Subject: Self-driving apple picking robot

We fit out orchards for a large fruit grower. We need a harvester robot that drives itself along the rows, picks the apples and fills the grower's bins. Pickers are hard to find each autumn, and the fruit is sold fresh, so a bruised apple is lost money. We expect to take five machines a year.

The apples measure 60 to 90 mm and weigh up to 0.35 kg. In upright rows they hang 0.7 to 1.9 m above the ground. In other rows the canopy leans 15 degrees over the alley, and they hang at 0.9 to 2.0 m. They sit within a depth of 0.45 m. We need an apple every two seconds or faster, for seven hours between refills or charges.

When travelling, the machine may be 2.2 m wide and, under the hail nets, 3.5 m high. It must turn inside a radius of 5.5 m, bin included. The ground is grass with slopes of 15% and ruts of 130 mm, and soft after rain, so keep the machine under 4.5 t without a bin. Expect rain, dust and many leaves.

The bins are wooden: 1150 mm long, 1200 wide and 750 high, with a 100 mm fork opening underneath. They weigh 55 kg and take 425 kg of fruit. The machine must lift a bin off the ground and set it down full. The shed has 400 V, 32 A sockets.

People walk in the rows. We want emergency stops to ISO 13850 at both ends and by radio, and no single fault may defeat them.

This is a premium machine: careful picking comes before price. We assume that you build special farm machinery, with a fabrication and machine shop, a paint line and an assembly hall, and that you can call on foundries, forges, gear cutters, plastics and rubber firms, and dealers in hydraulics and electronics.

**Design reasoning**

**What the orchard loads the machine with**

A full bin weighs 480 kg, or 4.7 kN. With a machine of 4.0 t, a 15% slope takes 4480 x 9.81 x 0.15 = 6.6 kN. I add 10% of the weight for soft grass, which makes 11 kN at the wheels. The apple weighs little, so the arm is sized by how fast it must move.

**Taking an apple without a hand**

A fingered hand has to close, pull, carry the apple to a belt and come back. Suction lets the arm leave for the next apple while the last one is still travelling, so I choose a nozzle. Its bore is 106 mm, and a thin rubber skirt with an 84 mm opening narrows the gap round small fruit. The apple flies through two sprung doors into foam and drops into a hose. The doors hold the vacuum behind it. At the blower's 38 kPa each half-round door carries 0.038 x 5190 mm² = 197 N, so it is 4.5 mm thick.

**A light arm on a lift**

A jointed arm carries motors at its elbow. One servo with its reducer weighs 14.6 kg, which would treble a moving mass of about 7 kg. I use a parallel arm instead: three motors stay on the carriage, and 350 mm upper arms move the head through six 920 mm rods.

- Accelerating 7 kg at 20 m/s² takes 140 N, or 49 N m if one shoulder did it all. The motor gives 6.4 x 25 x 0.95 = 152 N m.
- Seven M6 screws hold each upper arm to its reducer by friction: 7 x 10 kN x 0.15 x 31.5 mm = 330 N m, against 19 x 25 x 0.95 = 451 at the motor's peak, so the joint would slip. The drives must hold these motors to 12 N m, which makes 285 at the arm; that limit isn't in the model yet.
- Springs hold the rods on steel balls, so that a collision unseats them.

This arm reaches 542 mm deep on its axis, but much less at the edge of its field. It can't cover the whole canopy alone, so it rides 1220 mm up and down two aluminium posts. The carriage weighs about 100 kg. The same servo as at the shoulders, at 40:1, gives 6.4 x 40 x 0.85 / 0.0368 = 5.9 kN, so one spare motor serves four drives.

For leaning canopies the whole frame tilts on pins. With 500 kg at 1.1 m above them, 30 degrees takes 2.7 kN m. A self-locking 20 kN jack has an arm of at least 0.32 m over the whole tilt and gives 6.4 or more.

**From the head to the bin without a long fall**

A gravity hose fails for low fruit: the belt lies 787 mm high and the nozzle goes down to 600. A fan-driven ejector therefore draws the apples up the hose. A foam block stops them, and they drop 100 to 130 mm onto a belt that runs on 25 mm of foam.

Dropping fruit straight into an empty bin would mean a fall of some 630 mm. A cleated belt lifts it at 44.5 degrees to a filler that goes down into the bin. A padded wheel lowers the apples there and four soft pads spread them. The filler rises as the bin fills, and then the bin sinks.

The bin stands on two forks. At the upright each sees 2350 N x 560 mm on a 44,700 mm³ section, or 29 MPa, with the brace not counted. Bin and carrier together weigh about 6.1 kN, against 8 kN rated at the cylinder.

**Turning with a bin on the back**

With front steering alone, the nose would swing out to about 6.7 m at 35 degrees of lock. Steering both axles brings the turning centre level with the middle of the machine, and the bin's corner then sweeps 4.7 m. Each steering cylinder pushes with 33.6 kN. At full lock half of that gives the inner wheel 16.8 kN x 0.07 m = 1.18 kN m, against an estimated 0.95.

The front axle swings 6.3 degrees each way, or 157 mm across the 1440 mm track. The four wheel motors push with 4 x 2500 / 0.45 = 22 kN, twice the need.

**Power for seven hours**

The blower takes 22 kW and the generator 12. Seven hours of that is 238 kWh, about 1.6 t of battery, which breaks the weight limit. A 56 kW diesel leaves 22 kW for wheels and oil, and two tanks hold 104 l. Servos and ejector fan run on 400 V. An interlocked changeover lets either the generator or the shed's socket feed the charger, never both.

**Making five a year**

Five a year can't pay for dies.

- Chassis, stands and bin carrier are sawn steel tube and laser-cut plate, welded. Steering and axle pivots are bored and the guide blocks' seats milled after welding, and peeled shims take up what is left between two rails.
- The lift's posts and its carriage are aluminium sections, because the lift and the tilt carry them.
- The head's curved ducts are printed in nylon powder, which needs no tooling. Only the soft lip is moulded.
- Foam is sawn or cut from sheet, strip and block. The belt's bed and the filler's inlet cushion come from one strip.
- Wheel drives, guides, reducers, gearmotors, hydraulics and electronics are bought, except for the stop board, which is our own.

**Hoses, cables and the stop circuit**

The fruit hose is one smooth length whose slack lies on the belly pan. A stretch hose links the head to the vacuum pipe on the carriage. Arm cables run through a round cable chain beside the front post, and the head's lead has a slack bow at each joint.

Four stop buttons and the radio stop have two channels each. They cut the drives' torque and supply, dump the pumps to tank, stop the engine and vent the vacuum. Spring brakes then hold the wheels. The two stop relays report back and are tried before each start.

**Assembly and service**

The chassis is welded first. Front axle, wheels, power unit, conveyors and air plant follow, then the bin carrier, filler and cabinet. The lift frame is built aside and lowered between its stands, where the pins go in; the arm is zeroed on a bench. Leaves fall from the filter through a flap. For cleaning, the pipe sleeve at the blower slides back and the suction duct's clips are opened; with its six screws out, the filter's lid then lifts off with its cartridge.

**Check against the brief**

- Fruit of 60 to 90 mm, 0.35 kg: the bore passes it. Hold on the smallest apples is to be tested.
- Upright rows, 0.7 to 1.9 m: met, 0.6 to 2.16 m. The lowest fruit must be taken with the nozzle well out.
- Leaning rows, 0.9 to 2.0 m: met at the top, with 2.3 m at 15 degrees, where the whole lift stroke stays free. At the bottom the nozzle points upward and ends at 0.8 to 0.9 m, higher the further it reaches, so the lowest fruit is to be tested. Beyond 15 degrees the stroke shrinks.
- Depth of 0.45 m: met on the arm's axis with 542 mm, missed at the edges of its field. Lift and vehicle must bring such fruit nearer the axis.
- Two seconds an apple: to be tested; I expect 1.5.
- Seven hours: to be tested; about 8.7 estimated.
- Width of 2.2 m: met, 1.96 m with the arm drawn in. The nozzle then still stands about 200 mm outside the wheels, and people walk beside it. So before the machine travels, the controller also tilts the frame 15 degrees and raises the lift to its top. The frame's pins lie 460 mm from the middle, and the nozzle's end 615 outside and 1146 above them, so the tilt brings it to 460 + 615 x cos 15 - 1146 x sin 15 = 757 mm, inside the wheels' 882. It takes 10 s, too long for the short moves from one picking place to the next. There the nozzle stays out, and the danger to people on that side is to be assessed.
- Height of 3.5 m: met, about 3.06 m at the worst tilt.
- Turning radius of 5.5 m: met, 4.7 m.
- Slope of 15%: met for wheel torque; grip on wet grass is to be tested. Tipping sideways, with the lift up and a wheel in a rut, has to be worked out from the weighed machine's centre of mass.
- Ruts of 130 mm: the front axle follows them, with 157 mm of swing. Wheel discs of 800 mm would stand only 50 mm above the tyre's foot, and a 130 mm rut no wider than the tyre would be sure to catch them. So they are 500 mm across. That lifts them to (900 - 500) / 2 = 200 mm and leaves 70 for the loaded tyre's squash, but bares more of the tyre. Whether they stay clear where the tyre sinks into soft soil is to be tested.
- 4.5 t: budgeted at 4.0 t, to be weighed.
- Bin handling: met on level ground, with 480 kg, but missed with one rear wheel in a 130 mm rut. One fork then lies 130 x 1230 / 1440 = 111 mm lower than the other, and the opening leaves them 100 - 63 = 37. The carrier has to tilt to the bin, and to lock square again once the bin is off the ground, as the filler works inside it. Still to be worked out are a pivot that gives 5.2 degrees each way and bears the bin's overhang, and its lock; the model has neither. The lowered forks clear the ground by only 17 mm, so picking up bins on uneven grass is to be tested.
- Shed supply: met, with a 400 V, 32 A inlet.
- Rain, dust and leaves: to be tested.
- Bruising: to be tested. So is the flex life of the stretch hose, which is a wear part.
- Stops to ISO 13850: two channels are built in; the assessment is to be done.
- Driving itself among people: lidar, antenna and cameras are fitted; keeping to the row and stopping for people are to be proved in the orchard before release.
- Price: not costed.

design.py (build123d, millimetres) builds the pieces and their assembly, and ends with product, the parts list, where each made piece names the folder of its shop programs. Part 1 of 8:

FILE: design.py
"""Self-driving vacuum apple harvester. x runs to the rear, y away from the picked row, z up; the origin is on the ground, midway between the axles."""

import functools
import math
import re

from build123d import *


X, Y, Z = Vector(1, 0, 0), Vector(0, 1, 0), Vector(0, 0, 1)
HERE = Location()


def at(x=0, y=0, z=0, up=Z, along=None):
    """A place at (x, y, z) whose own z points along up and whose own x points along `along`."""
    return Plane((x, y, z), x_dir=along or (Y if abs(up.X) > 0.99 else X), z_dir=up).location


def circle(pcd, count, z=0, start=0, up=Z):
    """Places evenly spaced on a bolt circle."""
    return [Rot(0, 0, start + 360 * k / count) * at(pcd / 2, 0, z, up) for k in range(count)]


def grid(xs, ys, z=0, up=Z):
    """Places in rows and columns."""
    return [at(x, y, z, up) for x in xs for y in ys]


def on(frames, places):
    """The places, repeated on each of the frames."""
    return [f * p for f in (frames if isinstance(frames, list) else [frames]) for p in (places if isinstance(places, list) else [places])]


def both(size):
    return (-size, size)


def spot(frame, x=0, y=0, z=0):
    """Where a point of a frame lies."""
    return (frame * Pos(x, y, z)).position


def way(frame, direction=Z):
    """Where a direction of a frame points."""
    return spot(frame, *direction) - frame.position


def sin(degrees):
    return math.sin(math.radians(degrees))


def cos(degrees):
    return math.cos(math.radians(degrees))

# Materials and finishes
S355, S235, DC01, C45, GROUND_BAR, STAINLESS = "structural steel S355", "mild steel S235", "steel DC01", "steel C45", "hardened shaft steel", "stainless steel 304"
AL6061, AL6063, AL5052, BRONZE = "aluminium 6061-T6", "aluminium 6063-T6", "aluminium 5052-H32", "phosphor bronze"
NYLON, PVC, RUBBER, FOAM, FR4 = "PA12", "PVC", "rubber EPDM", "foam", "FR4"
RED, WHITE, GREY, DARK, BLACK = "#d2202a paint", "white paint", "#8b9096 paint", "#45484a paint", "#1d1e20 paint"
ZINC, SILVER, BLACK_ANODISED, BARE, YELLOW_METAL = "zinc steel", "aluminium", "black anodised aluminium", "steel", "bronze"
WHITE_PLASTIC, PALE_PLASTIC, BLACK_PLASTIC, CREAM, BLACK_RUBBER = "white plastic", "#c9ced6 plastic", "black plastic", "#eadcb0 plastic", "black rubber"

# Clearance holes, and head sizes (across, high, key) of ISO 4762 cap screws, ISO 7380 button screws and ISO 4017 bolts
CLEAR = {3: 3.4, 4: 4.5, 5: 5.5, 6: 6.6, 8: 9, 10: 11, 12: 13.5, 16: 17.5, 20: 22}
PITCH = {3: 0.5, 4: 0.7, 5: 0.8, 6: 1, 8: 1.25, 10: 1.5, 12: 1.75, 16: 2, 18: 1.5, 20: 2.5, 22: 1.5}
HEADS = {"ISO4762": {3: (5.5, 3, 2.5), 4: (7, 4, 3), 5: (8.5, 5, 4), 6: (10, 6, 5), 8: (13, 8, 6), 10: (16, 10, 8), 12: (18, 12, 10), 16: (24, 16, 14), 20: (30, 20, 17)},
         "ISO7380": {4: (7.6, 2.2, 2.5), 5: (9.5, 2.75, 3), 6: (10.5, 3.3, 4), 8: (14, 4.4, 5)},
         "ISO4017": {10: (16, 6.4, 0), 12: (18, 7.5, 0), 16: (24, 10, 0), 20: (30, 12.5, 0)}}
VENT_D, LEAD_IN, PRESS, RUN = 6, 0.8, 0.08, 0.08  # vent in a closed section; lead-in chamfer; interference of a bush, by which its bore closes; play of a pin

# Chassis. Hollow sections are (width, height, wall, corner radius)
WHEELBASE, TRACK, TYRE_D, TYRE_W = 3000, 1440, 900, 280
AXLE_X, AXLE_Z = WHEELBASE / 2, TYRE_D / 2
RAIL, BEAM, AXLE, UPRIGHT = (80, 140, 12, 18), (100, 200, 12, 18), (120, 120, 12, 18), (80, 80, 8, 12)
RAIL_Y, NOSE_X, TAIL_X = 240, -2240, 2040
FRAME_Z = AXLE_Z + AXLE[1] / 2  # top of the axle and bay beams, underside of the rails
RAIL_Z, RAIL_TOP, BELLY_Z = FRAME_Z + RAIL[1] / 2, FRAME_Z + RAIL[1], FRAME_Z - BEAM[1]
BAY_X, BAY_Y, SILL_Y, BAY_RAIL_YS = 780, 640, -580, (200, 580)
BAY_BEAM_X, CAP_T, PAN_T = BAY_X + BEAM[0] / 2, 6, 10
FRONT_RAILS = [at(NOSE_X, y, RAIL_Z, X) for y in both(RAIL_Y)]
REAR_RAILS = [at(BAY_X, y, RAIL_Z, X) for y in both(RAIL_Y)]
BAY_BEAMS = [at(x, -BAY_Y, FRAME_Z - BEAM[1] / 2, Y) for x in both(BAY_BEAM_X)]
BEAM_CAPS = [at(x, s * BAY_Y, FRAME_Z - BEAM[1] / 2, Y * s) for x in both(BAY_BEAM_X) for s in (-1, 1)]
BAY_RAILS = [at(-BAY_X, y, FRAME_Z - BEAM[1] / 2, X) for y in BAY_RAIL_YS]

# Axles. Their corners are alike: an axle's x points to the middle of the vehicle; a corner's origin is on the kingpin and its y points outward
AXLE_NAMES, CORNER_NAMES = ("front", "rear"), ("front left", "front right", "rear right", "rear left")
KINGPIN_Y, KINGPIN_D, KINGPIN_HEAD, KINGPIN_PCD, THRUST_T = 530, 40, (82, 8), 63, 1
YOKE_W, YOKE_T, YOKE_BACK, YOKE_NOSE, AXLE_END_T, AXLE_GUSSET_T = 140, 25, -150, 48, 25, 20
EAR_Z, EAR_T, EAR_NOSE, BUSH_D, BUSH_FLANGE, YOKE_Z = 130, 20, 41, 48, (64, 2.9), 154
KNUCKLE_FACE, KNUCKLE_T, KNUCKLE_W = 100, 20, 260
AXLES = [at(-AXLE_X, 0, AXLE_Z), at(AXLE_X, 0, AXLE_Z, Z, -X)]
CORNERS = on(AXLES, [at(0, -KINGPIN_Y, 0, Z, -X), at(0, KINGPIN_Y)])
ARM_SIDES = on(AXLES, [at(0, -KINGPIN_Y, -EAR_Z - EAR_T / 2, -Z), at(0, KINGPIN_Y, -EAR_Z - EAR_T / 2)])
YOKES = on(CORNERS, [at(z=YOKE_Z), at(z=-YOKE_Z, up=-Z, along=-X)])
KINGPINS = on(YOKES, at(z=YOKE_T))
KINGPIN_SCREWS = circle(KINGPIN_PCD, 3, KINGPIN_HEAD[1], 270)
KINGPIN_BUSHES = on(YOKES, at(z=EAR_Z + EAR_T - YOKE_Z))
YOKE_RIB_T, YOKE_RIB_X = 15, 45
YOKE_RIBS = on(YOKES[::2], [at(x - YOKE_RIB_T / 2, YOKE_BACK + AXLE_END_T, 0, X) for x in both(YOKE_RIB_X)])
EAR_RIBS = on(CORNERS, at(-EAR_T / 2, KNUCKLE_FACE - KNUCKLE_T, EAR_Z, X))
GREASE_D, GREASE_Y = 4, 7  # the grease way in a pin, and how far off its axis it runs
KINGPIN_NIPPLE = at(0, GREASE_Y, KINGPIN_HEAD[1])
SENSOR_SCREWS, SENSOR_POST_Y, SENSOR_POST_L, LEVER_T = grid(both(25), [-100], 6), 62, 65, 5
LEVER_Z = EAR_Z + EAR_T + SENSOR_POST_L - YOKE_Z - YOKE_T

# The front axle swings 6 degrees each way on a centre pin until its dropped beam meets the bolster: a wheel follows a rut of 150
SWING_DROP, SWING_PIN_D, SWING_HEAD, SWING_BUSH, SWING_FLANGE, SWING_SLEEVE = 45, 50, (92, 8), (60, 35), (78, 2.9), (80, 140)
BOLSTER_X, BOLSTER_Y, BOLSTER_T, HANGER_GAP, HANGER_T = 105, 270, 15, 148, 25
SWING = AXLES[0] * at(z=-SWING_DROP, up=X)
HANGER_H = FRAME_Z - BOLSTER_T - SWING.position.Z
SWING_ANGLE = round(math.degrees(math.acos(AXLE[1] / 2 / math.hypot(HANGER_H, BOLSTER_Y)) - math.atan2(BOLSTER_Y, HANGER_H)), 2)
SWING_PIN, SWING_PIN_SCREWS, SWING_NIPPLE = SWING * at(z=HANGER_GAP / 2 + HANGER_T), circle(72, 3, SWING_HEAD[1], 90), at(0, GREASE_Y, SWING_HEAD[1], Z, -Y)
SWING_BUSHES = on(SWING, [at(z=s * SWING_SLEEVE[1] / 2, up=Z * s) for s in (-1, 1)])
HANGERS = on(SWING, [at(z=-HANGER_GAP / 2 - HANGER_T), at(z=HANGER_GAP / 2)])
BEAM_RIBS = on(CORNERS[:2], [at(x - YOKE_RIB_T / 2, YOKE_BACK, AXLE[1] / 2 - SWING_DROP, X, -Y) for x in both(32)])

# Steering: a through-rod cylinder and two track rods on each axle. The cranked arms turn the outer wheel 17.6 and 25.8 degrees
# for 20 and 35 at the inner one, within 1.5 of true rolling with both axles steered
ARM_PIN, ARM_CRANK_X, RAM_X, RAM_PIN_Y, RAM_FOOT_Y, RAM_Z, RAM_STROKE = (200, -80), 150, 160, 290, 130, -140, 101
INNER_LOCK, OUTER_LOCK = 35, 25.8
# A spherical bearing at each end of a track rod takes up what welding leaves: 6 degrees of tilt, 17 of height between the ends
TRACK_ROD_T, TRACK_PLAY, TRACK_WASHER_T, SHELF_T = 16, 3, 6, 15
TRACK_PIN_D, TRACK_BEARING_D, TRACK_RING_W, TRACK_BALL_D = 20, 35, 12, 29  # GE 20 ES, ISO 12240-1; its ball is as wide as the rod is thick
TRACK_ROD_RUN = Vector(ARM_PIN[0] - RAM_X, KINGPIN_Y + ARM_PIN[1] - RAM_PIN_Y)
TRACK_RODS = on(AXLES, [at(RAM_X, s * RAM_PIN_Y, TRACK_PLAY - EAR_Z, Z, Vector(TRACK_ROD_RUN.X, s * TRACK_ROD_RUN.Y)) for s in (-1, 1)])
ARM_EYES = on(TRACK_RODS, at(TRACK_ROD_RUN.length))
TRACK_PINS, TRACK_PIN_L = on(ARM_EYES + TRACK_RODS, at(z=-TRACK_PLAY)), TRACK_ROD_T + 2 * TRACK_PLAY
TRACK_BALLS = on(TRACK_PINS, at(z=TRACK_PIN_L / 2))
RAM_SHELF = at(z=-AXLE[1] / 2 - SHELF_T)
RAM_SCREWS = grid((RAM_X - 35, RAM_X + 35), both(RAM_FOOT_Y), -AXLE[1] / 2)
TRACK_EYE_R, TRACK_SEAT_D = 26, TRACK_BEARING_D - 0.04  # the seat is bored to P7, a press fit
TRACK_NIPPLES = [at(x, TRACK_EYE_R, TRACK_ROD_T / 2, Y, X * s) for x, s in ((0, 1), (TRACK_ROD_RUN.length, -1))]

# Wheels. A hub's z points outward from the kingpin. The flange is ISO 5711: 8 studs M18 x 1.5 on 275, rim holes 21.5, centre bore 221
HUB_PILOT, HUB_PCD, WHEEL_PILOT, WHEEL_PCD, WHEEL_FACE = 170, 220, 220.8, 275, TRACK / 2 - KINGPIN_Y
RIM_BORE, RIM_HOLE, STUD_D, STUD_L = 221, 21.5, 18, 36
RIM_D, RIM_W, RIM_T, LUG_H, LUGS = 508, 230, 10, 28, 18
DISC_D, DISC_T, DISC_PCD, DISC_POST_D, DISC_POST_L = 500, 3, 400, 25, 145
HUBS = on(CORNERS, at(up=Y))
HUB_SCREWS = circle(HUB_PCD, 8, KNUCKLE_FACE - KNUCKLE_T, 22.5, -Z)
WHEEL_NUTS = circle(WHEEL_PCD, 8, WHEEL_FACE + RIM_T)
DISC_POSTS = circle(DISC_PCD, 4, WHEEL_FACE + RIM_T, 22.5)
DISC = at(z=WHEEL_FACE + RIM_T + DISC_POST_L)
DISC_SCREWS = on(DISC_POSTS, at(z=DISC_POST_L + DISC_T))
TYRES = [at(*spot(hub, z=WHEEL_FACE), Y) for hub in HUBS]
HUB_DRIVE = "hydraulic wheel motor 2500 N m with planetary hub 30:1, taper roller bearings, face seal, spring brake with release valve, speed sensor"
WHEEL = "wheel: lugged tyre 280/70 R20 on a W9 x 20 steel rim, 8 holes on 275, bore 221"
STEERING_RAM = "through-rod hydraulic steering cylinder 63/36 x 202, 160 bar"
TRACK_BEARING = "spherical plain bearing GE 20 ES, 20 x 35 x 16"
ANGLE_SENSOR = "absolute steering angle sensor with bracket and lever, CAN, 24 V"

# Lift frame: two posts, stiffened by side posts, under a top beam. It pitches about a line along x
POST, SIDE_POST, TOP_BEAM = (80, 80, 10, 3), (60, 80, 8, 3), (120, 120, 6, 8)
POST_X, POST_Y, POST_Z, POST_TOP, SIDE_POST_Z, SIDE_POST_TOP = 740, -620, 860, 2720, 770, 2170
POST_IN, POST_OUT, POST_BACK = POST_X - POST[0] / 2, POST_X + POST[0] / 2, POST_Y + POST[1] / 2
LUG_X, LUG_T, FORK_T, FORK_GAP, FORK_R = POST_OUT + SIDE_POST[0], 16, 12, 20, 36
PITCH_Y, PITCH_Z, PITCH_RANGE, PIN_D, PIN_BUSH_D = -460, 800, (-5, 30), 25, 32
HINGE_X, PIN_L = LUG_X + LUG_T / 2, FORK_GAP + 2 * FORK_T
POSTS = [at(x, POST_Y, POST_Z) for x in both(POST_X)]
SIDE_POSTS = [at(x, POST_Y, SIDE_POST_Z) for x in both(POST_OUT + SIDE_POST[0] / 2)]
POST_BOLT_YS, FOOT_BOLT_ZS, LUG_BOLT_ZS = (POST_Y - 18, POST_Y + 18), (900, 1060), (1690, 1810)
LUG_SCREWS = [at(s * (LUG_X + LUG_T), y, z, X * s) for s, zs in ((-1, FOOT_BOLT_ZS), (1, FOOT_BOLT_ZS + LUG_BOLT_ZS)) for z in zs for y in POST_BOLT_YS]
SIDE_SCREWS = [at(s * (POST_OUT + SIDE_POST[2]), y, z, X * s) for s, zs in ((-1, (*LUG_BOLT_ZS, 2120)), (1, [2120])) for z in zs for y in POST_BOLT_YS]
TOWER_X, TOWER_TOP = 1905, 1200
PIVOTS = [at(-HINGE_X, PITCH_Y, PITCH_Z, -X), at(HINGE_X, PITCH_Y, PITCH_Z, X)]
STAY_PIVOT, JACK_FOOT, JACK_HEAD = at(TOWER_X, PITCH_Y, PITCH_Z, X), at(HINGE_X, 0, 620, X), at(HINGE_X, -520, 1750, X)
FRAME_PINS = [*PIVOTS, STAY_PIVOT, JACK_FOOT, JACK_HEAD]
PIN_NIPPLE = at(0, GREASE_Y, 6)
FORK_PLATES = [at(z=-FORK_GAP / 2 - FORK_T), at(z=FORK_GAP / 2)]
FOOT_LUGS = [at(x - LUG_T / 2, PITCH_Y, PITCH_Z, X) for x in both(HINGE_X)]
JACK_RUN = JACK_HEAD.position - JACK_FOOT.position
JACK = at(*JACK_FOOT.position, JACK_RUN.normalized(), X)
STAY_TUBE, STAY_TAB_T, STAY_LANDING = (40, 3), 8, 100
STAY_TAB = at(POST_OUT, POST_Y, 2655, X)
STAY_RUN = spot(STAY_PIVOT, 0, STAY_LANDING, -LUG_T / 2) - spot(STAY_TAB, z=STAY_TAB_T)
STAY = at(*spot(STAY_TAB, z=STAY_TAB_T), STAY_RUN.normalized(), X - STAY_RUN.normalized() * STAY_RUN.normalized().X)
STAY_SCREWS = on(STAY_TAB, grid(both(20), [52], STAY_TAB_T))
PITCH_JACK = "self-locking electric screw actuator 20 kN x 250, 24 V 500 W motor with driver, encoder and end switches"

# Lift drive: servo, reducer and a short chain turn a shaft in the top beam; a toothed belt runs down each post
SHAFT_Y, SHAFT_Z, SHAFT_D, SHAFT_L, IDLER_Z = -640, POST_TOP + TOP_BEAM[1] / 2, 25, 1530, 810
TOP_BEAM_X, END_PLATE_T, GUSSET_T, BELT_W, BELT_T, PULLEY_D = 665, 12, 8, 30, 3.5, 70
CHAIN_X, CHAIN_PITCH, CHAIN_W, CHAIN_H, SPROCKET_TEETH = 636, 15.875, 33, 14.7, 16  # 10B-2 chain
SPROCKET_D, DRIVE_Z = CHAIN_PITCH / sin(180 / SPROCKET_TEETH) - CHAIN_H, SHAFT_Z + 11 * CHAIN_PITCH
LIFT_RANGE, LIFT_RATIO, BELT_PITCH, KEY = (-620, 600), 40, 8, (8, 7, 36)  # parallel key DIN 6885
# Up to the working lean of 15 the whole stroke is free, wherever the shoulders stand. Beyond it the controller keeps carriage and elbows off the conveyor and the foam wall
# Lift limits: -200 to 300 at 18 degrees; with no shoulder behind PITCH_SHOULDER, -175 to 225 at 20, -100 to 75 at 25, and 0 at 30
SHAFT = at(-SHAFT_L / 2, SHAFT_Y, SHAFT_Z, X)
SHAFT_KEYS = [at(x, SHAFT_Y + SHAFT_D / 2 - 4, SHAFT_Z, Y) for x in (CHAIN_X, -POST_X, POST_X)]
TOP_ENDS = [at(-TOP_BEAM_X, SHAFT_Y, SHAFT_Z, -X, -Y), at(TOP_BEAM_X, SHAFT_Y, SHAFT_Z, X)]
SHAFT_UNIT = (130, 70, 99, 11.5, 15, 30)  # FYTB 25 TF: length, width, bolt span, hole, flange, height
SHAFT_BEARINGS, SHAFT_BEARING_BOLTS = on(TOP_ENDS, at(z=END_PLATE_T, along=Y)), grid(both(SHAFT_UNIT[2] / 2), [0], SHAFT_UNIT[4])
GUSSETS = [at(-POST_X, POST_BACK, POST_TOP, Y, -X), at(POST_X, POST_BACK + GUSSET_T, POST_TOP, -Y)]
GUSSET_SCREWS = [at(x + dx, POST_BACK + GUSSET_T, POST_TOP - dz, Y) for x in both(POST_X) for dx in both(18) for dz in (30, 140)]
TENSION_TRAVEL, TENSION_SCREWS = 14, grid(both(POST_X + 31), [POST_BACK - 10], POST_TOP + 30)  # they jack the top beam up in its slots to tension the belts
CAP_L = 106
CAPS = [at(x - CAP_L / 2, SHAFT_Y, SHAFT_Z, X) for x in both(POST_X - 10)]
CAP_SCREWS = [at(x + dx, POST_BACK + GUSSET_T + 2, SHAFT_Z, Y) for x in both(POST_X - 10) for dx in both(30)]
LIFT_DRIVE = at(TOP_BEAM_X + END_PLATE_T, SHAFT_Y, DRIVE_Z, X)
LIFT_SERVO = LIFT_DRIVE * Rot(0, 0, 180)  # its sockets point down
DRIVE_COVER, DRIVE_COVER_W, DRIVE_COVER_H = at(TOP_BEAM_X + END_PLATE_T, SHAFT_Y, POST_TOP + TOP_BEAM[1] + 2), 160, 197
HOOD_PLAY = 0.25  # room on each side between cover and motor hood, which their paint takes up
DRIVE_COVER_SCREWS = [at(TOP_BEAM_X + END_PLATE_T / 2, SHAFT_Y + s * (DRIVE_COVER_W / 2 + 4 + HOOD_PLAY), DRIVE_Z + dz, Y * s) for s in (-1, 1) for dz in both(55)]
MOTOR_HOOD, MOTOR_HOOD_L, MOTOR_HOOD_ZS = at(TOP_BEAM_X - 2, SHAFT_Y, DRIVE_Z, X), 320, (-65, 89)
CABLE_STRIP = (30, 90)  # the hood's near flange, and how far it runs on
LIFT_PULLEYS = [at(x, SHAFT_Y, SHAFT_Z, X) for x in both(POST_X)]
SPROCKETS = [at(CHAIN_X, SHAFT_Y, z, X) for z in (SHAFT_Z, DRIVE_Z)]
PULLEY_SCREW = at(0, SHAFT_D / 2 + 20, 0, Y)
IDLERS, IDLER_W, CRUSH_TUBE = [at(s * POST_X, SHAFT_Y, IDLER_Z, X * s) for s in (-1, 1)], 38, (22, 4)
IDLER_BEARINGS = on(IDLERS, [at(z=12 - IDLER_W / 2, up=-Z), at(z=IDLER_W / 2 - 12)])
IDLER_BEARING = "sealed ball bearing 6004-2RS, 20 x 42 x 12"
IDLER_SCREWS = on(IDLERS, at(z=LUG_X + LUG_T - POST_X))

# Servo drives: a 115 square servo (110 pilot, 130 bolt circle) on a planetary reducer. z runs from the mounting face to the servo
REDUCER_PILOT, REDUCER_L, SERVO_L, OUTPUT_PCD, OUTPUT_PILOT, OUTPUT_DOWEL = 110, 95, 175, 63, 80, 6  # flange ISO 9409-1-63: M6 threads, 80 h8 outside, 6 H7 dowel hole
OUTPUT_SEAT = 3  # the flange lies that deep in the upper arm
DOWEL_HEAD, DOWEL_PLAY, DOWEL_LAND, DOWEL_FLANK = 6, 0.03, 1.5, 30  # the diamond pin's head: length, play, width of the lands, angle of the flanks
DOWEL_SHANK, DOWEL_COLLAR_D, DOWEL_COLLAR_T = 12, 10, 2
DOWEL_HOLE, DOWEL_RECESS_D, DOWEL_RECESS = OUTPUT_DOWEL - 0.02, 13, DOWEL_COLLAR_T + 0.2  # a press fit; the collar lies shut in under the flange
REDUCER_SCREWS, SERVO_SCREWS = circle(135, 4, 10), circle(130, 4, REDUCER_L + 12, 45)
SERVO = "servo motor 400 V 2 kW, 6.4 N m, 19 N m peak, 3000 rpm, with 24 V brake and absolute encoder"
LIFT_REDUCER, ARM_REDUCER = "planetary reducer 40:1, size 110, sealed", "low-backlash planetary reducer 25:1, size 110, ISO 9409 flange, preloaded bearings, lip seal"

# Profile guides, size 25. A rail's z runs along it and its x stands off the mounting face
GUIDE_H, GUIDE_BLOCK_L, GUIDE_PITCH = 40, 84, 60
SHIM_T, FACING = 1, 3  # a shim on each block takes up what is left between two rails; stock that is milled off a block's seat after welding


def rail_holes(length):
    """A rail's holes; every second one takes a screw."""
    count = (length - 40) // GUIDE_PITCH + 1
    return [at(13, 0, length / 2 + GUIDE_PITCH * (k - (count - 1) / 2), X) for k in range(count)]


BLOCK_BOLTS = [at(GUIDE_H, y, z, X) for y in both(17.5) for z in both(17.5)]
BLOCK_FACE = at(GUIDE_H, 0, 0, X)
LIFT_RAIL_Z, LIFT_RAIL_L = 1050, 1650
LIFT_RAILS = [at(s * POST_IN, POST_Y, LIFT_RAIL_Z, Z, X * -s) for s in (-1, 1)]
LIFT_RAIL_BOLTS = rail_holes(LIFT_RAIL_L)[::2]
LIFT_GUIDE = "profile rail guide size 25 x 1650 with two sealed blocks"

# Carriage: a welded aluminium frame that slopes back from the cross beam to the arm's base
CROSS_BEAM, SIDE_ARM, BACK_BAR, CHEEK_T = (80, 140, 5, 3), (60, 60, 5, 3), (80, 80, 5, 3), 12
CARRIAGE_Z, CARRIAGE_X, CARRIAGE_Y, CHEEK_X = 1900, 780, SHAFT_Y - PULLEY_D / 2 - BELT_T, POST_IN - GUIDE_H - SHIM_T - CHEEK_T
BLOCK_ZS, CHEEK_ZS = (CARRIAGE_Z - 170, CARRIAGE_Z + 150), (CARRIAGE_Z - 210, CARRIAGE_Z + 190)
ARM_Y, ARM_Z, BASE_GAP, BASE_T, BASE_D, BAR_RISE = -100, 1410, 85, 20, 420, 110
BAR_Y = ARM_Y + BASE_GAP + BASE_T
CROSS_BEAM_AT = at(-CARRIAGE_X, CARRIAGE_Y - CROSS_BEAM[0] / 2, CARRIAGE_Z, X)
BACK_BAR_AT = at(-CHEEK_X, BAR_Y + BACK_BAR[0] / 2, ARM_Z + BAR_RISE, X)
SIDE_ARM_RUN = Vector(0, BAR_Y - CARRIAGE_Y, ARM_Z + BAR_RISE - CARRIAGE_Z)
SIDE_ARMS = [at(x, CARRIAGE_Y, CARRIAGE_Z, SIDE_ARM_RUN.normalized(), X.cross(SIDE_ARM_RUN)) for x in both(CHEEK_X - SIDE_ARM[0] / 2)]
CHEEKS = [at(x, POST_Y, CARRIAGE_Z, X) for x in (-CHEEK_X - CHEEK_T, CHEEK_X)]
LIFT_BLOCKS = on(LIFT_RAILS, [at(z=z - LIFT_RAIL_Z) for z in BLOCK_ZS])
LIFT_BLOCK_SCREWS = on(on(LIFT_BLOCKS, BLOCK_BOLTS), at(z=SHIM_T + CHEEK_T))
BELT_CLAMPS, BELT_CLAMP_T = [at(x, CARRIAGE_Y + BELT_T, CARRIAGE_Z, Y) for x in both(POST_X)], 12
CLAMP_TEETH = 15  # the plate is that many pitches long, so it ends between two teeth
CLAMP_SCREWS = grid(both(24), both(45), -BELT_T - CROSS_BEAM[2], -Z)
STOP_BAR, STOP_SCREWS, STOP_SEAT = (60, 30, 0), grid(both(17), [0], 64), POST_IN - CHEEK_X - CHEEK_T / 2
BUFFER_H = 25
BUFFER_Z = CHEEK_ZS[0] + LIFT_RANGE[0] - 5 - BUFFER_H
STOP_BLOCKS = [at(s * POST_IN, POST_Y, BUFFER_Z - STOP_BAR[1] / 2, X * -s) for s in (-1, 1)]
BUFFERS = [at(x, POST_Y, z, up) for z, up in ((BUFFER_Z, Z), (POST_TOP, -Z)) for x in both(CHEEK_X + CHEEK_T / 2 - 2)]
FLAG, FLAG_H, FLAG_T, FLAG_GAP = at(-CHEEK_X - CHEEK_T, POST_Y + 20, CARRIAGE_Z - 10, -X), 40, 10, 2
FLAG_SCREWS = grid([0], both(10), FLAG_T)
LIMIT_SWITCHES = [at(-POST_X + 15, POST_BACK, FLAG.position.Z + end + s * FLAG_H / 2, Y) for end, s in zip(LIFT_RANGE, (-1, 1))]
SWITCH_SCREWS = grid([0], both(10), 16)
CAMERA, CAMERA_SCREWS = at(-480, CARRIAGE_Y - CROSS_BEAM[0] / 2, CARRIAGE_Z - CROSS_BEAM[1] / 2, -Z), grid(both(135), [0], 5)
HOSE_D, PIPE_XS, PIPE_RISE = 80, (40, 380), 52
PIPE_CLIPS = [at(x, CARRIAGE_Y - CROSS_BEAM[0] / 2 - 10, CARRIAGE_Z + CROSS_BEAM[1] / 2) for x in (PIPE_XS[0] + 70, PIPE_XS[1] - 70)]
PIPE = at(PIPE_XS[0], *tuple(spot(PIPE_CLIPS[0], z=PIPE_RISE))[1:], X)

# Parallel arm. A shoulder's z is its axis, its x points outward and its y toward the row
SHOULDER_NAMES, SHOULDER_TURNS, SHOULDER_RANGE, ARM_RATIO = ("top", "front", "rear"), (90, 210, 330), (-13, 88), 25  # drawn right back, the lower elbows clear the conveyor by 20 at the working lean
BASE_R, UPPER_ARM, FOREARM, PLATE_R, ARM_LEAN = 160, 350, 920, 180, -15  # the shoulders' range ends before the forearms stand parallel
NOZZLE_RISE = 150  # the controller's limit above the arm's axis, which keeps the top forearms off the cross beam; higher fruit is reached with the lift
CAMERA_RISE, CAMERA_ZONE = -50, 220  # its limit within that distance of the camera
FOREARM_SKEW = 41  # its limit for a forearm's swing out of its upper arm's plane, which keeps the springs off the elbows
POST_ZONE, POST_REACH = 450, 100  # further aside than that, it keeps the nozzle that far out, so that the forearms pass the posts; twice as far at a lift of -400 to -20, beside the buffers
PITCH_SHOULDER = 25  # the shoulders stand that far forward before the frame leans past 18 degrees
ARM_T, MOUNT_Z, MOUNT_T, MOUNT_SLOT, ELBOW_D, LUG_W, BALL_D, BALL_NECK = 30, 30, 20, 3, 20, 70, 16, 30
ROD_TUBE, CUP_L, CUP_NECK, CUP_LIP, SPRING_Z, SPRING_EYE = (16, 1.5), 45, 19, 1.8, 43, 20.5
ROD_SPRING = (2, 15, 24, 74)  # wire, outside, coils, free length
ARM_BASE = at(0, ARM_Y, ARM_Z, -Y)
BASE_PLATE = ARM_BASE * at(z=-BASE_GAP - BASE_T)
SHOULDER_FRAMES = [Rot(0, 0, turn) * at(BASE_R, 0, 0, -Y) for turn in SHOULDER_TURNS]
SHOULDERS = on(ARM_BASE, SHOULDER_FRAMES)
MOUNT_SCREWS = [at(x, -BASE_GAP - BASE_T + 9, MOUNT_Z + MOUNT_T / 2, -Y) for x in (-60, -22, 16)]
BASE_SCREWS = [at(x, BAR_Y + BACK_BAR[2], ARM_Z + BAR_RISE, Y) for x in (-135, -75, 75, 135)]
ARM_DRIVES = on(SHOULDERS, at(z=MOUNT_Z + MOUNT_T))
UPPER_ARMS = on(SHOULDERS, Rot(0, 0, ARM_LEAN))
HUB_DOWEL, *HUB_BOLTS = circle(OUTPUT_PCD, 8, -ARM_T / 2, 0, -Z)
DOWEL_SEAT = at(OUTPUT_PCD / 2, 0, ARM_T / 2 - OUTPUT_SEAT - DOWEL_RECESS)
ELBOWS = on(UPPER_ARMS, at(UPPER_ARM))
REACH = UPPER_ARM * sin(ARM_LEAN) + math.sqrt(FOREARM**2 - (BASE_R + UPPER_ARM * cos(ARM_LEAN) - PLATE_R) ** 2)
HEAD = ARM_BASE * at(z=REACH)
WRISTS = on(on(HEAD, SHOULDER_FRAMES), at(PLATE_R - BASE_R))
STUD_SEATS = [at(z=-LUG_W / 2, up=-Z), at(z=LUG_W / 2)]
ELBOW_STUDS, WRIST_STUDS = on(ELBOWS, STUD_SEATS), on(WRISTS, STUD_SEATS)
ELBOW_CUPS, WRIST_CUPS = ([at(*spot(a, z=BALL_NECK), (b.position - a.position).normalized(), -way(a)) for a, b in zip(near, far)]
                          for near, far in ((ELBOW_STUDS, WRIST_STUDS), (WRIST_STUDS, ELBOW_STUDS)))
ROD_SPRINGS, SPRING_SPAN = on(ELBOW_CUPS[::2] + WRIST_CUPS[::2], at(SPRING_EYE, 0, SPRING_Z, X)), LUG_W + 2 * BALL_NECK - 2 * SPRING_EYE

# Picking head. Its z points to the fruit from the middle of the moving plate, and its y up
PLATE_T, PLATE_D, BARREL_D, NOZZLE_D, FRUIT_BORE, TUBE_D, HEAD_WALL = 16, 218, 178, (150, 127), 106, 114, 3
LUG_END = PLATE_R + 12  # the plate's lugs hold the forearms clear of the chamber and its outlet
BARREL_END, NOZZLE_END, LIP_END, CHAMBER_END, FOAM_T = 134, 252, 266, -230, 50
SKIRT_D, SKIRT_T = 84, 1.5  # the lip's thin skirt closes round small fruit (49 N of pull on a 65 apple, 28 on a 60) and folds back for large
NOZZLE_SEAMS = ((147, 28), (133, 84))  # root diameter, and distance from the barrel
BRANCH = Rot(0, 0, 135) * at(0, 0, 78, Vector(cos(10), 0, -sin(10)), Y)
OUTLET, OUTLET_D, OUTLET_L = at(0, 0, -80, Vector(0, -cos(25), -sin(25))), 114, 155
BARREL_SCREWS, CHAMBER_SCREWS, WASHER_T = circle(198, 4, PLATE_T / 2 + 6), circle(198, 4, -PLATE_T / 2 - 6, 45, -Z), 1.6
SEAT_Z, SEAT_PEGS, DOOR_X, DOOR_OPEN = -12, circle(148, 2, 0, 90), 62, 90
DOOR_FACE, DOOR_T, DOOR_SPRING_L = 4.9, 4.5, 16  # a door's face lies that far ahead of its pin; shut, it bears the whole vacuum
DOOR_LEG_Y, DOOR_LEG_Z = DOOR_FACE - DOOR_T - 0.5, DOOR_SPRING_L / 2 - 1.5  # the spring's leg lies on the door's back
DOORS = [Rot(0, 0, turn) * at(DOOR_X, 0, SEAT_Z - 5, -Y) for turn in (0, 180)]
HEAD_CAMERA, HEAD_CAMERA_SCREWS = at(0, PLATE_D / 2 + 16, PLATE_T / 2), grid(both(10), [0], 25)

# Power unit: diesel, generator and pumps in one line between the front rails. Six mounts stand evenly about its centre of mass, 0.7 kN on each
CRANK_Z, FLYWHEEL_X, GENERATOR_L, PAD_T, ENGINE_MOUNT_H, ENGINE_FOOT_T = 760, -1500, 370, 12, 40, 15
ENGINE = at(FLYWHEEL_X, 0, CRANK_Z)
MOUNT_XS = (-2050, -1690, -1175)
ENGINE_PADS = grid(MOUNT_XS, both(RAIL_Y), RAIL_TOP)
ENGINE_SCREWS = on(ENGINE_PADS, at(z=PAD_T + ENGINE_MOUNT_H + ENGINE_FOOT_T))
GENERATOR, GENERATOR_SCREWS = at(FLYWHEEL_X, 0, CRANK_Z, X), circle(381, 8, 12, 22.5)  # SAE 4 housing
PUMP, PUMP_SCREWS = GENERATOR * at(z=GENERATOR_L), circle(146, 2, 14)  # SAE B flange
GENERATOR_FEET = [at(MOUNT_XS[2], s * RAIL_Y, RAIL_TOP + PAD_T + ENGINE_MOUNT_H, Z, X * s) for s in (-1, 1)]
GENERATOR_LUG_T = 15
GENERATOR_FOOT_SCREWS = grid(both(22), [-58], ENGINE_FOOT_T + GENERATOR_LUG_T)

# Nose: radiator, hood and guard
LIGHT_POST, HOOD_POST_BOX, STAND_POST, HOOD_T = (40, 40, 4, 8), (40, 40, 6, 9), (60, 60, 6, 9), 2
HOOD_X, HOOD_Y, HOOD_TOP, HOOD_HEM, HOOD_END, HOOD_STEP = -2330, -400, 1130, 340, -885, (-1100, 940)
WELL_X, WELL_Z, WELL_L, WELL_ANGLE = 330, 920, 235, 25  # behind the wheel the side is bent in, clear of the tyre at full lock and full swing
HOOD_POST_Y, HOOD_POST_X, RADIATOR_POST_Y, OUTRIGGER_Z = HOOD_Y + HOOD_T + LIGHT_POST[1] / 2, -915, 235, 580
NOSE_BEAM = at(NOSE_X + RAIL[0] / 2, HOOD_Y + HOOD_T, FRAME_Z - RAIL[1] / 2, Y)
NOSE_POSTS = [at(NOSE_X + LIGHT_POST[0] / 2, y, z) for y, z in ((HOOD_POST_Y, FRAME_Z), (RADIATOR_POST_Y, RAIL_TOP))]
HOOD_POST = at(HOOD_POST_X, HOOD_POST_Y, OUTRIGGER_Z + LIGHT_POST[1] / 2)
SHROUD, SHROUD_D, SHROUD_T, SHROUD_RING = at(NOSE_X, 0, 0, -X, -Y), 30, 2, (400, 45)  # a pan behind the whole core, and a ring round the fan
RADIATOR, RADIATOR_TOP, RADIATOR_H, FAN_RISE = SHROUD * at(z=SHROUD_D), 970, 580, 15
CORE_XS, LOWER_HOSE, FINS, FIN_PITCH = (23 - RADIATOR_POST_Y, -HOOD_POST_Y - 23), at(-100, 540), 43, 12
COOLING_PACK = "combined water and oil cooler 630 x 580 with its fan shroud, ring 400"
RADIATOR_SCREWS = [at(NOSE_X - 3, y, z, -X) for y in (HOOD_POST_Y, RADIATOR_POST_Y) for z in (700, 900)]
HOOD_SIDE, HOOD_LID = at(HOOD_X, HOOD_Y, HOOD_TOP - HOOD_T, X), at(HOOD_X, HOOD_Y, HOOD_TOP, X)
HOOD_SIDE_SCREWS = [at(x, HOOD_Y, z, -Y) for x, zs in ((NOSE_X + LIGHT_POST[0] / 2, (560, 830, 1060)), (HOOD_POST_X, (650, 880))) for z in zs]
HOOD_LID_SCREWS = grid((-2280, -1860, -1440), [HOOD_Y + 25], HOOD_TOP)
HOOD_RAIL_SCREWS = [at(x, RAIL_Y + RAIL[0] / 2 + HOOD_T, 600, Y) for x in (-2150, -1880, -1610)]
GUARD_TUBE, GUARD_X, GUARD_YS, GUARD_TOP, GUARD_FOOT_T, DASH_T = (33.7, 3.2), -2365, (-370, 325), 1117, 10, 6
GUARD_Z, DASH_Z = FRAME_Z - RAIL[1], GUARD_TOP + GUARD_TUBE[0] / 2
GUARD_BAR_Z = 1040
GUARD_FEET, GUARD_SCREWS = grid([GUARD_X], GUARD_YS, GUARD_Z - GUARD_FOOT_T), grid((148, 182), [0], 0, -Z)
DASH, DASH_TOP = at(GUARD_X, 0, DASH_Z), DASH_Z + DASH_T

# Mast, boom and the stand behind the hood
MAST_TUBE, MAST_POST, MAST_Y, MAST_Z, MAST_TOP, MAST_FOOT_T = (70, 3), (50, 110, 5, 7.5), 230, 1335, 2360, 6
MAST_X, STAND_XS, STAND_TOP, STAND_BEAM, TANK_SHELF_Z = -2355, (-1400, -960), 1350, (60, 80, 6, 9), 975
MAST_POST_X = MAST_X + MAST_TUBE[0] / 2 + MAST_POST[0] / 2
MAST_FOOT, MAST_FOOT_SCREWS = at(MAST_POST_X, MAST_Y, DASH_TOP), grid(both(20), both(75), MAST_FOOT_T)
MAST_POST_AT = MAST_FOOT * at(z=MAST_FOOT_T)
SADDLE_GAP = 0.5  # the saddle's feet stand that far off the post, so that its screws squeeze the mast
MAST_CLAMP, MAST_CLAMP_SCREWS = at(MAST_X + MAST_TUBE[0] / 2, MAST_Y, MAST_Z + 70, -X), grid(both(44), both(40), SADDLE_GAP + 3)
BOOM = at(MAST_POST_X + MAST_POST[0] / 2, MAST_Y, STAND_TOP + LIGHT_POST[1] / 2, X)
STAND_BEAM_AT = at(STAND_XS[0] - 90, RAIL_Y, STAND_TOP - STAND_BEAM[1] / 2, X)
BOOM_SCREWS = grid((-1455, -1000), [MAST_Y], STAND_TOP + LIGHT_POST[2])
RADIO, JUNCTION_BOX = at(-1640, MAST_Y, STAND_TOP, -Z), at(-1200, MAST_Y + LIGHT_POST[0] / 2, STAND_TOP + LIGHT_POST[1] / 2, Y)
BOX_SCREWS = grid(both(70), [0], -LIGHT_POST[2], -Z)
CONVERTER, CONVERTER_SCREWS = at(-1190, RAIL_Y - STAND_BEAM[0] / 2, STAND_TOP - 58, -Y), grid(both(120), [0], 3)
TANK_SHELF, TANK_SHELF_T = at(z=TANK_SHELF_Z), 8
FUEL_TANK, FUEL_TANK_SCREWS = at(-1195, -60, TANK_SHELF_Z + TANK_SHELF_T), grid(both(115), both(185), 6)
OIL_FILTER, OIL_FILTER_SCREWS = at(-920, -170, TANK_SHELF_Z + TANK_SHELF_T), grid([20], both(75), 6)
CHANGEOVER, CHANGEOVER_SCREWS = at(-1195, 162, TANK_SHELF_Z + TANK_SHELF_T), grid(both(86), [0], 6)  # behind the tank

# Control box, 305 x 400 x 150. The panel's x runs to the right as it is seen from the front
CONTROL_W, CONTROL_H, CONTROL_D, PANEL_T = 305, 400, 150, 2
PANEL = at(-2560, -182, DASH_TOP + CONTROL_H / 2, -X, -Y)
PANEL_SCREWS = grid(both(CONTROL_W / 2 - 12), both(CONTROL_H / 2 - 12), PANEL_T)
CONTROL_SCREWS = [at(x, -CONTROL_H / 2 - DASH_T, z, -Y) for x in both(110) for z in (-35, -115)]
CONTROLLER, RECEIVER = at(-34, 112, PANEL_T), at(92, 110, PANEL_T)
DEVICE_SCREWS = on(CONTROLLER, grid(both(60), [0], -PANEL_T, -Z)) + on(RECEIVER, grid([0], both(40), -PANEL_T, -Z))
SOCKETS = [*grid((-114, -59, -4, 51), [-2], PANEL_T), at(-59, -75, PANEL_T), *grid((-114, -59), [-147], PANEL_T)]
BUTTONS, ROCKERS, TOGGLE = grid((0, 46), [-75], PANEL_T), [at(94, y, PANEL_T, Z, Y) for y in (-5, -75)], at(-114, -75, PANEL_T)
BREAKERS = grid([-5 + 22 * k for k in range(6)], (-128, -162), PANEL_T)
PANEL_PLUG, TERMINAL_Y, TERMINAL_Z = at(124, -2, PANEL_T), 20, -115
LOOM_HOLE = at(-2440, -250, DASH_TOP)  # through the box's floor and the dash
TERMINAL_SEAT, TERMINAL_RAIL_T = 10 - CONTROL_D, 3
TERMINAL_SCREWS = grid(both(128), [TERMINAL_Y], TERMINAL_SEAT + TERMINAL_RAIL_T)
CONTROL_GLANDS = [at(-CONTROL_W / 2, y, -60, -X) for y in (45, -25, -100, -155)]
TOWER_BRACKET, TOWER_BRACKET_SCREWS = PANEL * at(-CONTROL_W / 2, CONTROL_H / 2, -CONTROL_D / 2, Y), grid((25, 60), [0], 5)
LIDAR, POWER_BOX = at(-2505, 110, DASH_TOP), at(-2490, 440, 1340, -Z)
LAMP, LAMP_SCREWS = at(*(POWER_BOX.position - Y * 60)), grid(both(64), [0], 6)
BOX_PLATE, BOX_PLATE_SCREWS = POWER_BOX * at(75, 0, 210, X), grid(both(70), both(150), DASH_T)
DASH_SCREWS = on(LIDAR, grid(both(20), [0], -DASH_T, -Z)) + on(LAMP, LAMP_SCREWS) + on(BOX_PLATE, BOX_PLATE_SCREWS)
STOP_BUTTON_SCREWS = grid(both(42), [0], 4)
FRONT_STOPS = [PANEL * at(CONTROL_W / 2, -130, -100, X), POWER_BOX * at(0, -100, 300, -Y)]

# Decks
DECK_T = 10
BAY_DECK, REAR_DECK, BAY_DECK_TOP, REAR_DECK_TOP = at(z=FRAME_Z), at(z=RAIL_TOP), FRAME_Z + DECK_T, RAIL_TOP + DECK_T

# Belly tank between the bay rails. The tank on the shelf drains into it: 104 l in all last 8.7 hours with the blower at its rating
BELLY_TANK, BELLY_TANK_SIZE, STRAP_T, STRAP_XS = at(0, sum(BAY_RAIL_YS) / 2, BELLY_Z), (1530, 268, 194), 4, (-600, 0, 600)
BELLY_TANK_SCREWS = grid(STRAP_XS, both(168), -STRAP_T, -Z)
TANK_NECK_X, TANK_NECK_YS, TANK_NECK_Z = -660, (-55, -15, 5), FRAME_Z + 30  # fill, vent and feed

# Belts. A drum's z points to the picked side; it runs on a stub axle at that end, and on a second one or a gearmotor's shaft at the other
CONVEYOR_Y, CONVEYOR_W, SIDE_T, DRUM_D, DRUM_L, FRUIT_BELT = 260, 210, 8, 80, 204, (200, 3)
STUB_D, STUB_L, STUB_REACH, STUB_SEAT, FOOT_T, CLEAT_H, CLEATS = 20, 80, 45, 42, 8, 40, 10
FEED_X, FEED_Z, FEED_L, RISE_X, RISE_Z, RISE_L, RISE_ANGLE = -350, 744, 1305, 1085, 752, 1625, 44.5  # the belts stand 44 apart: the cleats pass, and no apple does
SLOPE, TOWER_BEAM_TOP = Vector(cos(RISE_ANGLE), 0, sin(RISE_ANGLE)), TOWER_TOP + UPRIGHT[1]
FEED, RISE = at(FEED_X, CONVEYOR_Y, FEED_Z, -Y), at(RISE_X, CONVEYOR_Y, RISE_Z, -Y, SLOPE)
FEED_TOP, CROWN, PAD_FOAM_T = 153, 1.5, 10  # the sides stand 110 over the belt; the drums are that much thicker in the middle, so that the belts track
RISE_LEVEL = at(RISE_X, CONVEYOR_Y, RISE_Z, -Y)
SIDE_PLATES = [at(z=CONVEYOR_W / 2), at(z=-CONVEYOR_W / 2 - SIDE_T)]
NEAR_FACE, FAR_FACE = at(z=CONVEYOR_W / 2 + SIDE_T), at(z=-CONVEYOR_W / 2 - SIDE_T, up=-Z, along=-X)
DRUMS = [FEED * Rot(0, 0, 90), FEED * at(FEED_L), RISE, RISE * at(RISE_L)]

CONVEYOR_FEET = [at(x, CONVEYOR_Y, z) for x, z in ((FEED_X, BAY_DECK_TOP), (620, BAY_DECK_TOP), (1480, REAR_DECK_TOP), (TOWER_X, TOWER_BEAM_TOP))]
DRUM_UNIT, MOTOR_FLANGE_T = (90, 55, 71, 10, 11, 20), 11  # UFL004: length, width, bolt span, hole, flange, height
FOOT_SCREWS, BEARING_SCREWS, MOTOR_SCREWS = grid([0], both(125), FOOT_T), grid(both(DRUM_UNIT[2] / 2), [0], DRUM_UNIT[4]), grid(both(45), [0], MOTOR_FLANGE_T)
# The chute begins under the head drum, where the cleats are already leaving, so fruit lands beyond its edge; a flap brakes it at the lip
CHUTE_ANGLE, CHUTE_L, FLAP_T, FLAP_L, RISE_HEAD = 18, 272, 3, 215, DRUMS[3].position
CHUTE = at(RISE_HEAD.X + 38, CONVEYOR_Y, RISE_HEAD.Z - 95) * Rot(0, CHUTE_ANGLE, 0)
CHUTE_CHEEKS = on(CHUTE, [at(123, CONVEYOR_W / 2 - k * PAD_FOAM_T, 3 + PAD_FOAM_T, -Y, Z) for k in (0, 1)])  # two pads keep the fruit in line with the filler, which stands 15 nearer
FLAP = at(2535, CONVEYOR_Y, RISE_HEAD.Z + 76, X, -Z)
RISE_GUARD, RISE_GUARD_T = (30, RISE_L - 75, 50, 150), 2
RISE_GUARDS = on(RISE, [NEAR_FACE, at(z=-CONVEYOR_W / 2 - SIDE_T - RISE_GUARD_T)])
RISE_GUARD_SCREWS = [RISE * at(80 + 340 * k, 62, s * (CONVEYOR_W / 2 + SIDE_T + RISE_GUARD_T), Z * s) for s in (1, -1) for k in range(5)]
CANOPY, CANOPY_LEG_XS, CANOPY_BOLT_Z = at(2360, CONVEYOR_Y, 2110), (2335, 2405), RISE_HEAD.Z + 56
CANOPY_LEGS = [at(x, CONVEYOR_Y + s * (CONVEYOR_W / 2 + SIDE_T), CANOPY_BOLT_Z, Y * s, X * -s) for s in (-1, 1) for x in CANOPY_LEG_XS]
DOME, DOME_SCREWS = CANOPY * at(105, 30, 6), grid(both(30), [0], -6, -Z)
PUCK, BEACON = CANOPY * at(140, -85, 6), CANOPY * at(-140, 20, 6)
GEARMOTOR = "sealed worm gear motor 24 V 250 W, 40:1, with holding brake, multi-turn absolute encoder and CAN driver"
FLANGE_BEARING = "sealed flange ball bearing UFL004"

# Ejector. The head can be lower than the belt, so air carries the fruit: at full speed its own fan blows 0.16 m3/s of cool air through a 3 wide ring slot,
# which draws 26 m/s through the hose against 1.5 kPa of losses; a 60 apple floats in 22. The fan is slowed for larger fruit. The ejector's z runs with the belt
EJECTOR_X, EJECTOR_RISE, EJECTOR_TAIL, EJECTOR_L, JET_D, AIR_D, AIR_X, AIR_END = -210, 50, 60, 300, 120, 63, 102, 110
EJECTOR = at(EJECTOR_X, CONVEYOR_Y, FEED_Z + FEED_TOP + EJECTOR_RISE, X)
EJECTOR_SCREWS = grid(both(64), both(64), 6)
# A block of memory foam stops the fruit 130 from the mouth, with about 85 N from 10 m/s. It falls 120 to the belt and rides out underneath.
# The belt runs on a foam bed between foam sides, and takes that fall with under 40 N
BAFFLE_FOAM, BAFFLE_L, BAFFLE_LEAN, SOFT_FOAM_T, SIDE_FOAM_L = (130, 110, 0), 150, 15, 25, 900
BED_FOAM = (CONVEYOR_W - 6, SOFT_FOAM_T, 0)  # the strip that the bed and the filler's inlet cushion are sawn from
BAFFLE, FEED_BED = EJECTOR * at(z=EJECTOR_L + 130 + BAFFLE_L), FEED * at(0, DRUM_D / 2 - 3.5 - SOFT_FOAM_T, 0, Y)
SIDE_FOAMS = on(FEED, [at(FEED_L - SIDE_FOAM_L, 0, z) for z in (CONVEYOR_W / 2 - PAD_FOAM_T, -CONVEYOR_W / 2)])
FAN, FAN_OUTLET = at(BAY_BEAM_X - UPRIGHT[0] / 2, 522.5, 790, -X, -Y), Rot(0, 0, -12) * at(85, 0, 165, Y)
FAN_SCREWS = grid(both(67.5), both(125), 8)

# Foam wall behind the receiving belt: six bars in a tray
WALL, WALL_W, WALL_D, WALL_H, BAR, BAR_PITCH, BAR_Z = at(140, 520, BAY_DECK_TOP + FOOT_T), 840, 120, 1150, (66, 90, 16), 135, 280
WALL_SCREWS = grid((-360, 0, 360), [35], 0)

# Filler: a padded wheel takes the fruit over its top and lowers it down the back, and four pads spread it. The mast rises with it on two fixed guide blocks.
# Filling starts with the bin at 100 and the filler at 60. The filler steps up with the fruit to FILL_RISE, where its inlet is level with the chute; only then does the bin sink,
# to FULL_BIN, where its skids ride 320 over the ground: above the belly, and 75 clear with both rear wheels in a rut of 150.
# The rest of the filler's stroke clears the bin, which rises over 40 only with the filler up
FILL_RISE, FULL_BIN = 185, -380
FILLER_X, FILLER_Y, FILLER_Z, FILLER_R, SHELL_T, FILLER_RANGE = 2820, 245, 1260, 262, 2, (-20, 680)
FILLER_HEM, INLET_EAR = 230, (-258, -40, 40, 400)  # the sides end that far under the axis; their ear beside the inlet
FILLER = at(FILLER_X, FILLER_Y, FILLER_Z, -Y)
FILLER_WHEEL, WHEEL_HUB, VANE_T, VANE_L, SLEEVE_L = FILLER * Rot(0, 0, 45), 50, 8, 232, 7
VANES, VANE_SCREWS = [Rot(0, 0, 90 * k) * at(0, WHEEL_HUB / 2, 0, Y) for k in range(4)], grid([0], both(50), SLEEVE_L + 3)
VANE_FACE, CUSHION_REACH = WHEEL_HUB / 2 + SLEEVE_L + 3, 115  # foam fills the corner of each pocket, over the screws: fruit falls 130 onto it
CUSHION = ((-WHEEL_HUB / 2, VANE_FACE + 15), (15, VANE_FACE), (CUSHION_REACH, VANE_FACE), (CUSHION_REACH, VANE_FACE + PAD_FOAM_T),
           (PAD_FOAM_T - WHEEL_HUB / 2, CUSHION_REACH), (-WHEEL_HUB / 2, CUSHION_REACH))
INLET, INLET_L = at(FILLER_X + INLET_EAR[0], FILLER_Y, FILLER_Z + 240) * Rot(0, 20, 0), 105
FOAM_PAD_L = VANE_L - 4 - CUSHION_REACH
FOAM_PADS = [*on(on(FILLER_WHEEL, VANES), [at(CUSHION_REACH, 0, z) for z in (SLEEVE_L + 3, -PAD_FOAM_T)]), *CHUTE_CHEEKS]
SHELL_R, SHELL_ARCS, TIE_RODS = FILLER_R - 12, ((165, 245), (-60, 70)), [Rot(0, 0, a) * at(FILLER_R + 6) for a in (-40, 50, 205)]
FILLER_MAST_X, FILLER_MAST_Z, FILLER_MAST_L, FILLER_RAIL_L, FILLER_BLOCK_ZS = 2480, 1030, 1060, 960, (1830, 1950)
FILLER_MAST_Y = FILLER_Y - CONVEYOR_W / 2 - SIDE_T - POST[1] / 2
FILLER_MAST = at(FILLER_MAST_X, FILLER_MAST_Y, FILLER_MAST_Z)
FILLER_RAIL, FILLER_RAIL_BOLTS = FILLER_MAST * at(-POST[0] / 2, 0, (FILLER_MAST_L - FILLER_RAIL_L) / 2, Z, -X), rail_holes(FILLER_RAIL_L)[::2]
FILLER_BLOCKS = [FILLER_RAIL * at(z=z - FILLER_RAIL.position.Z) for z in FILLER_BLOCK_ZS]
JIB_PLATE_ZS = (FILLER_BLOCK_ZS[0] - 45, FILLER_BLOCK_ZS[1] + 45)
FILLER_STOPS = [at(FILLER_MAST_X - POST[0] / 2, FILLER_MAST_Y, z - end + s * (3 + BUFFER_H + STOP_BAR[1] / 2), -X, Y * s) for z, end, s in zip(JIB_PLATE_ZS, FILLER_RANGE[::-1], (-1, 1))]
FILLER_BUFFERS = on(FILLER_STOPS, at(0, STOP_BAR[1] / 2, STOP_SEAT + 2, Y))  # they meet the jib plate 3 beyond the range
LEVEL_SENSOR = FILLER * NEAR_FACE * at(90, -200)
FILLER_BLOCK_SCREWS = on(on(FILLER_BLOCKS, BLOCK_BOLTS), at(z=SHIM_T + CHEEK_T))
FILLER_SCREWS = [at(FILLER_MAST_X + dx, FILLER_Y - CONVEYOR_W / 2, FILLER_Z + dz, Y) for dx in both(18) for dz in both(110)]
JIB, JIB_STRUT = (50, 80, 6, 9), (80, 50, 6, 9)
JIB_Y, JIB_Z, JIB_KNEE_X, JIB_END_X = FILLER_MAST_Y - 53, 1810, 2200, FILLER_MAST_X - POST[0] / 2 - GUIDE_H - SHIM_T - CHEEK_T
JIB_PLATE = at(JIB_END_X, FILLER_MAST_Y, JIB_Z, X)
JIB_RUN = Vector(JIB_KNEE_X - TOWER_X, 0, JIB_Z - JIB[1] / 2 - TOWER_BEAM_TOP)
MODULE, PINION_TEETH, RACK_W, RACK_H, RACK_TEETH, RACK_LEAD = 2.5, 20, 20, 25, 99, 91
PINION_R, TOOTH_PITCH, PINION_ZS, BACKLASH = MODULE * PINION_TEETH / 2, math.pi * MODULE, (-47, -28), 0.2
PINION_DRIVE = at(FILLER_MAST_X - 44, FILLER_MAST_Y - 88, JIB_Z, -Y, Z)
PINION_KEY, KEYWAY_DEPTHS = (6, 6, 28), (3.5, 2.8)  # parallel key DIN 6885, and how deep it lies in shaft and hub: 70 N m press the hub with 100 MPa
MOTOR_KEYWAY = at(STUB_D / 2 - KEYWAY_DEPTHS[0], 0, -28, X, Z)
RACK = at(FILLER_MAST_X - 44 + PINION_R, FILLER_MAST_Y - POST[1] / 2, JIB_Z - (RACK_LEAD + 0.5) * TOOTH_PITCH, -Y, Z)
RACK_SCREWS = grid((40, 270, 500, 730), [-13], RACK_W)
SPREADER_DRIVE, SPREADER_R = at(2785, 0, 1040, Z, -X), 430
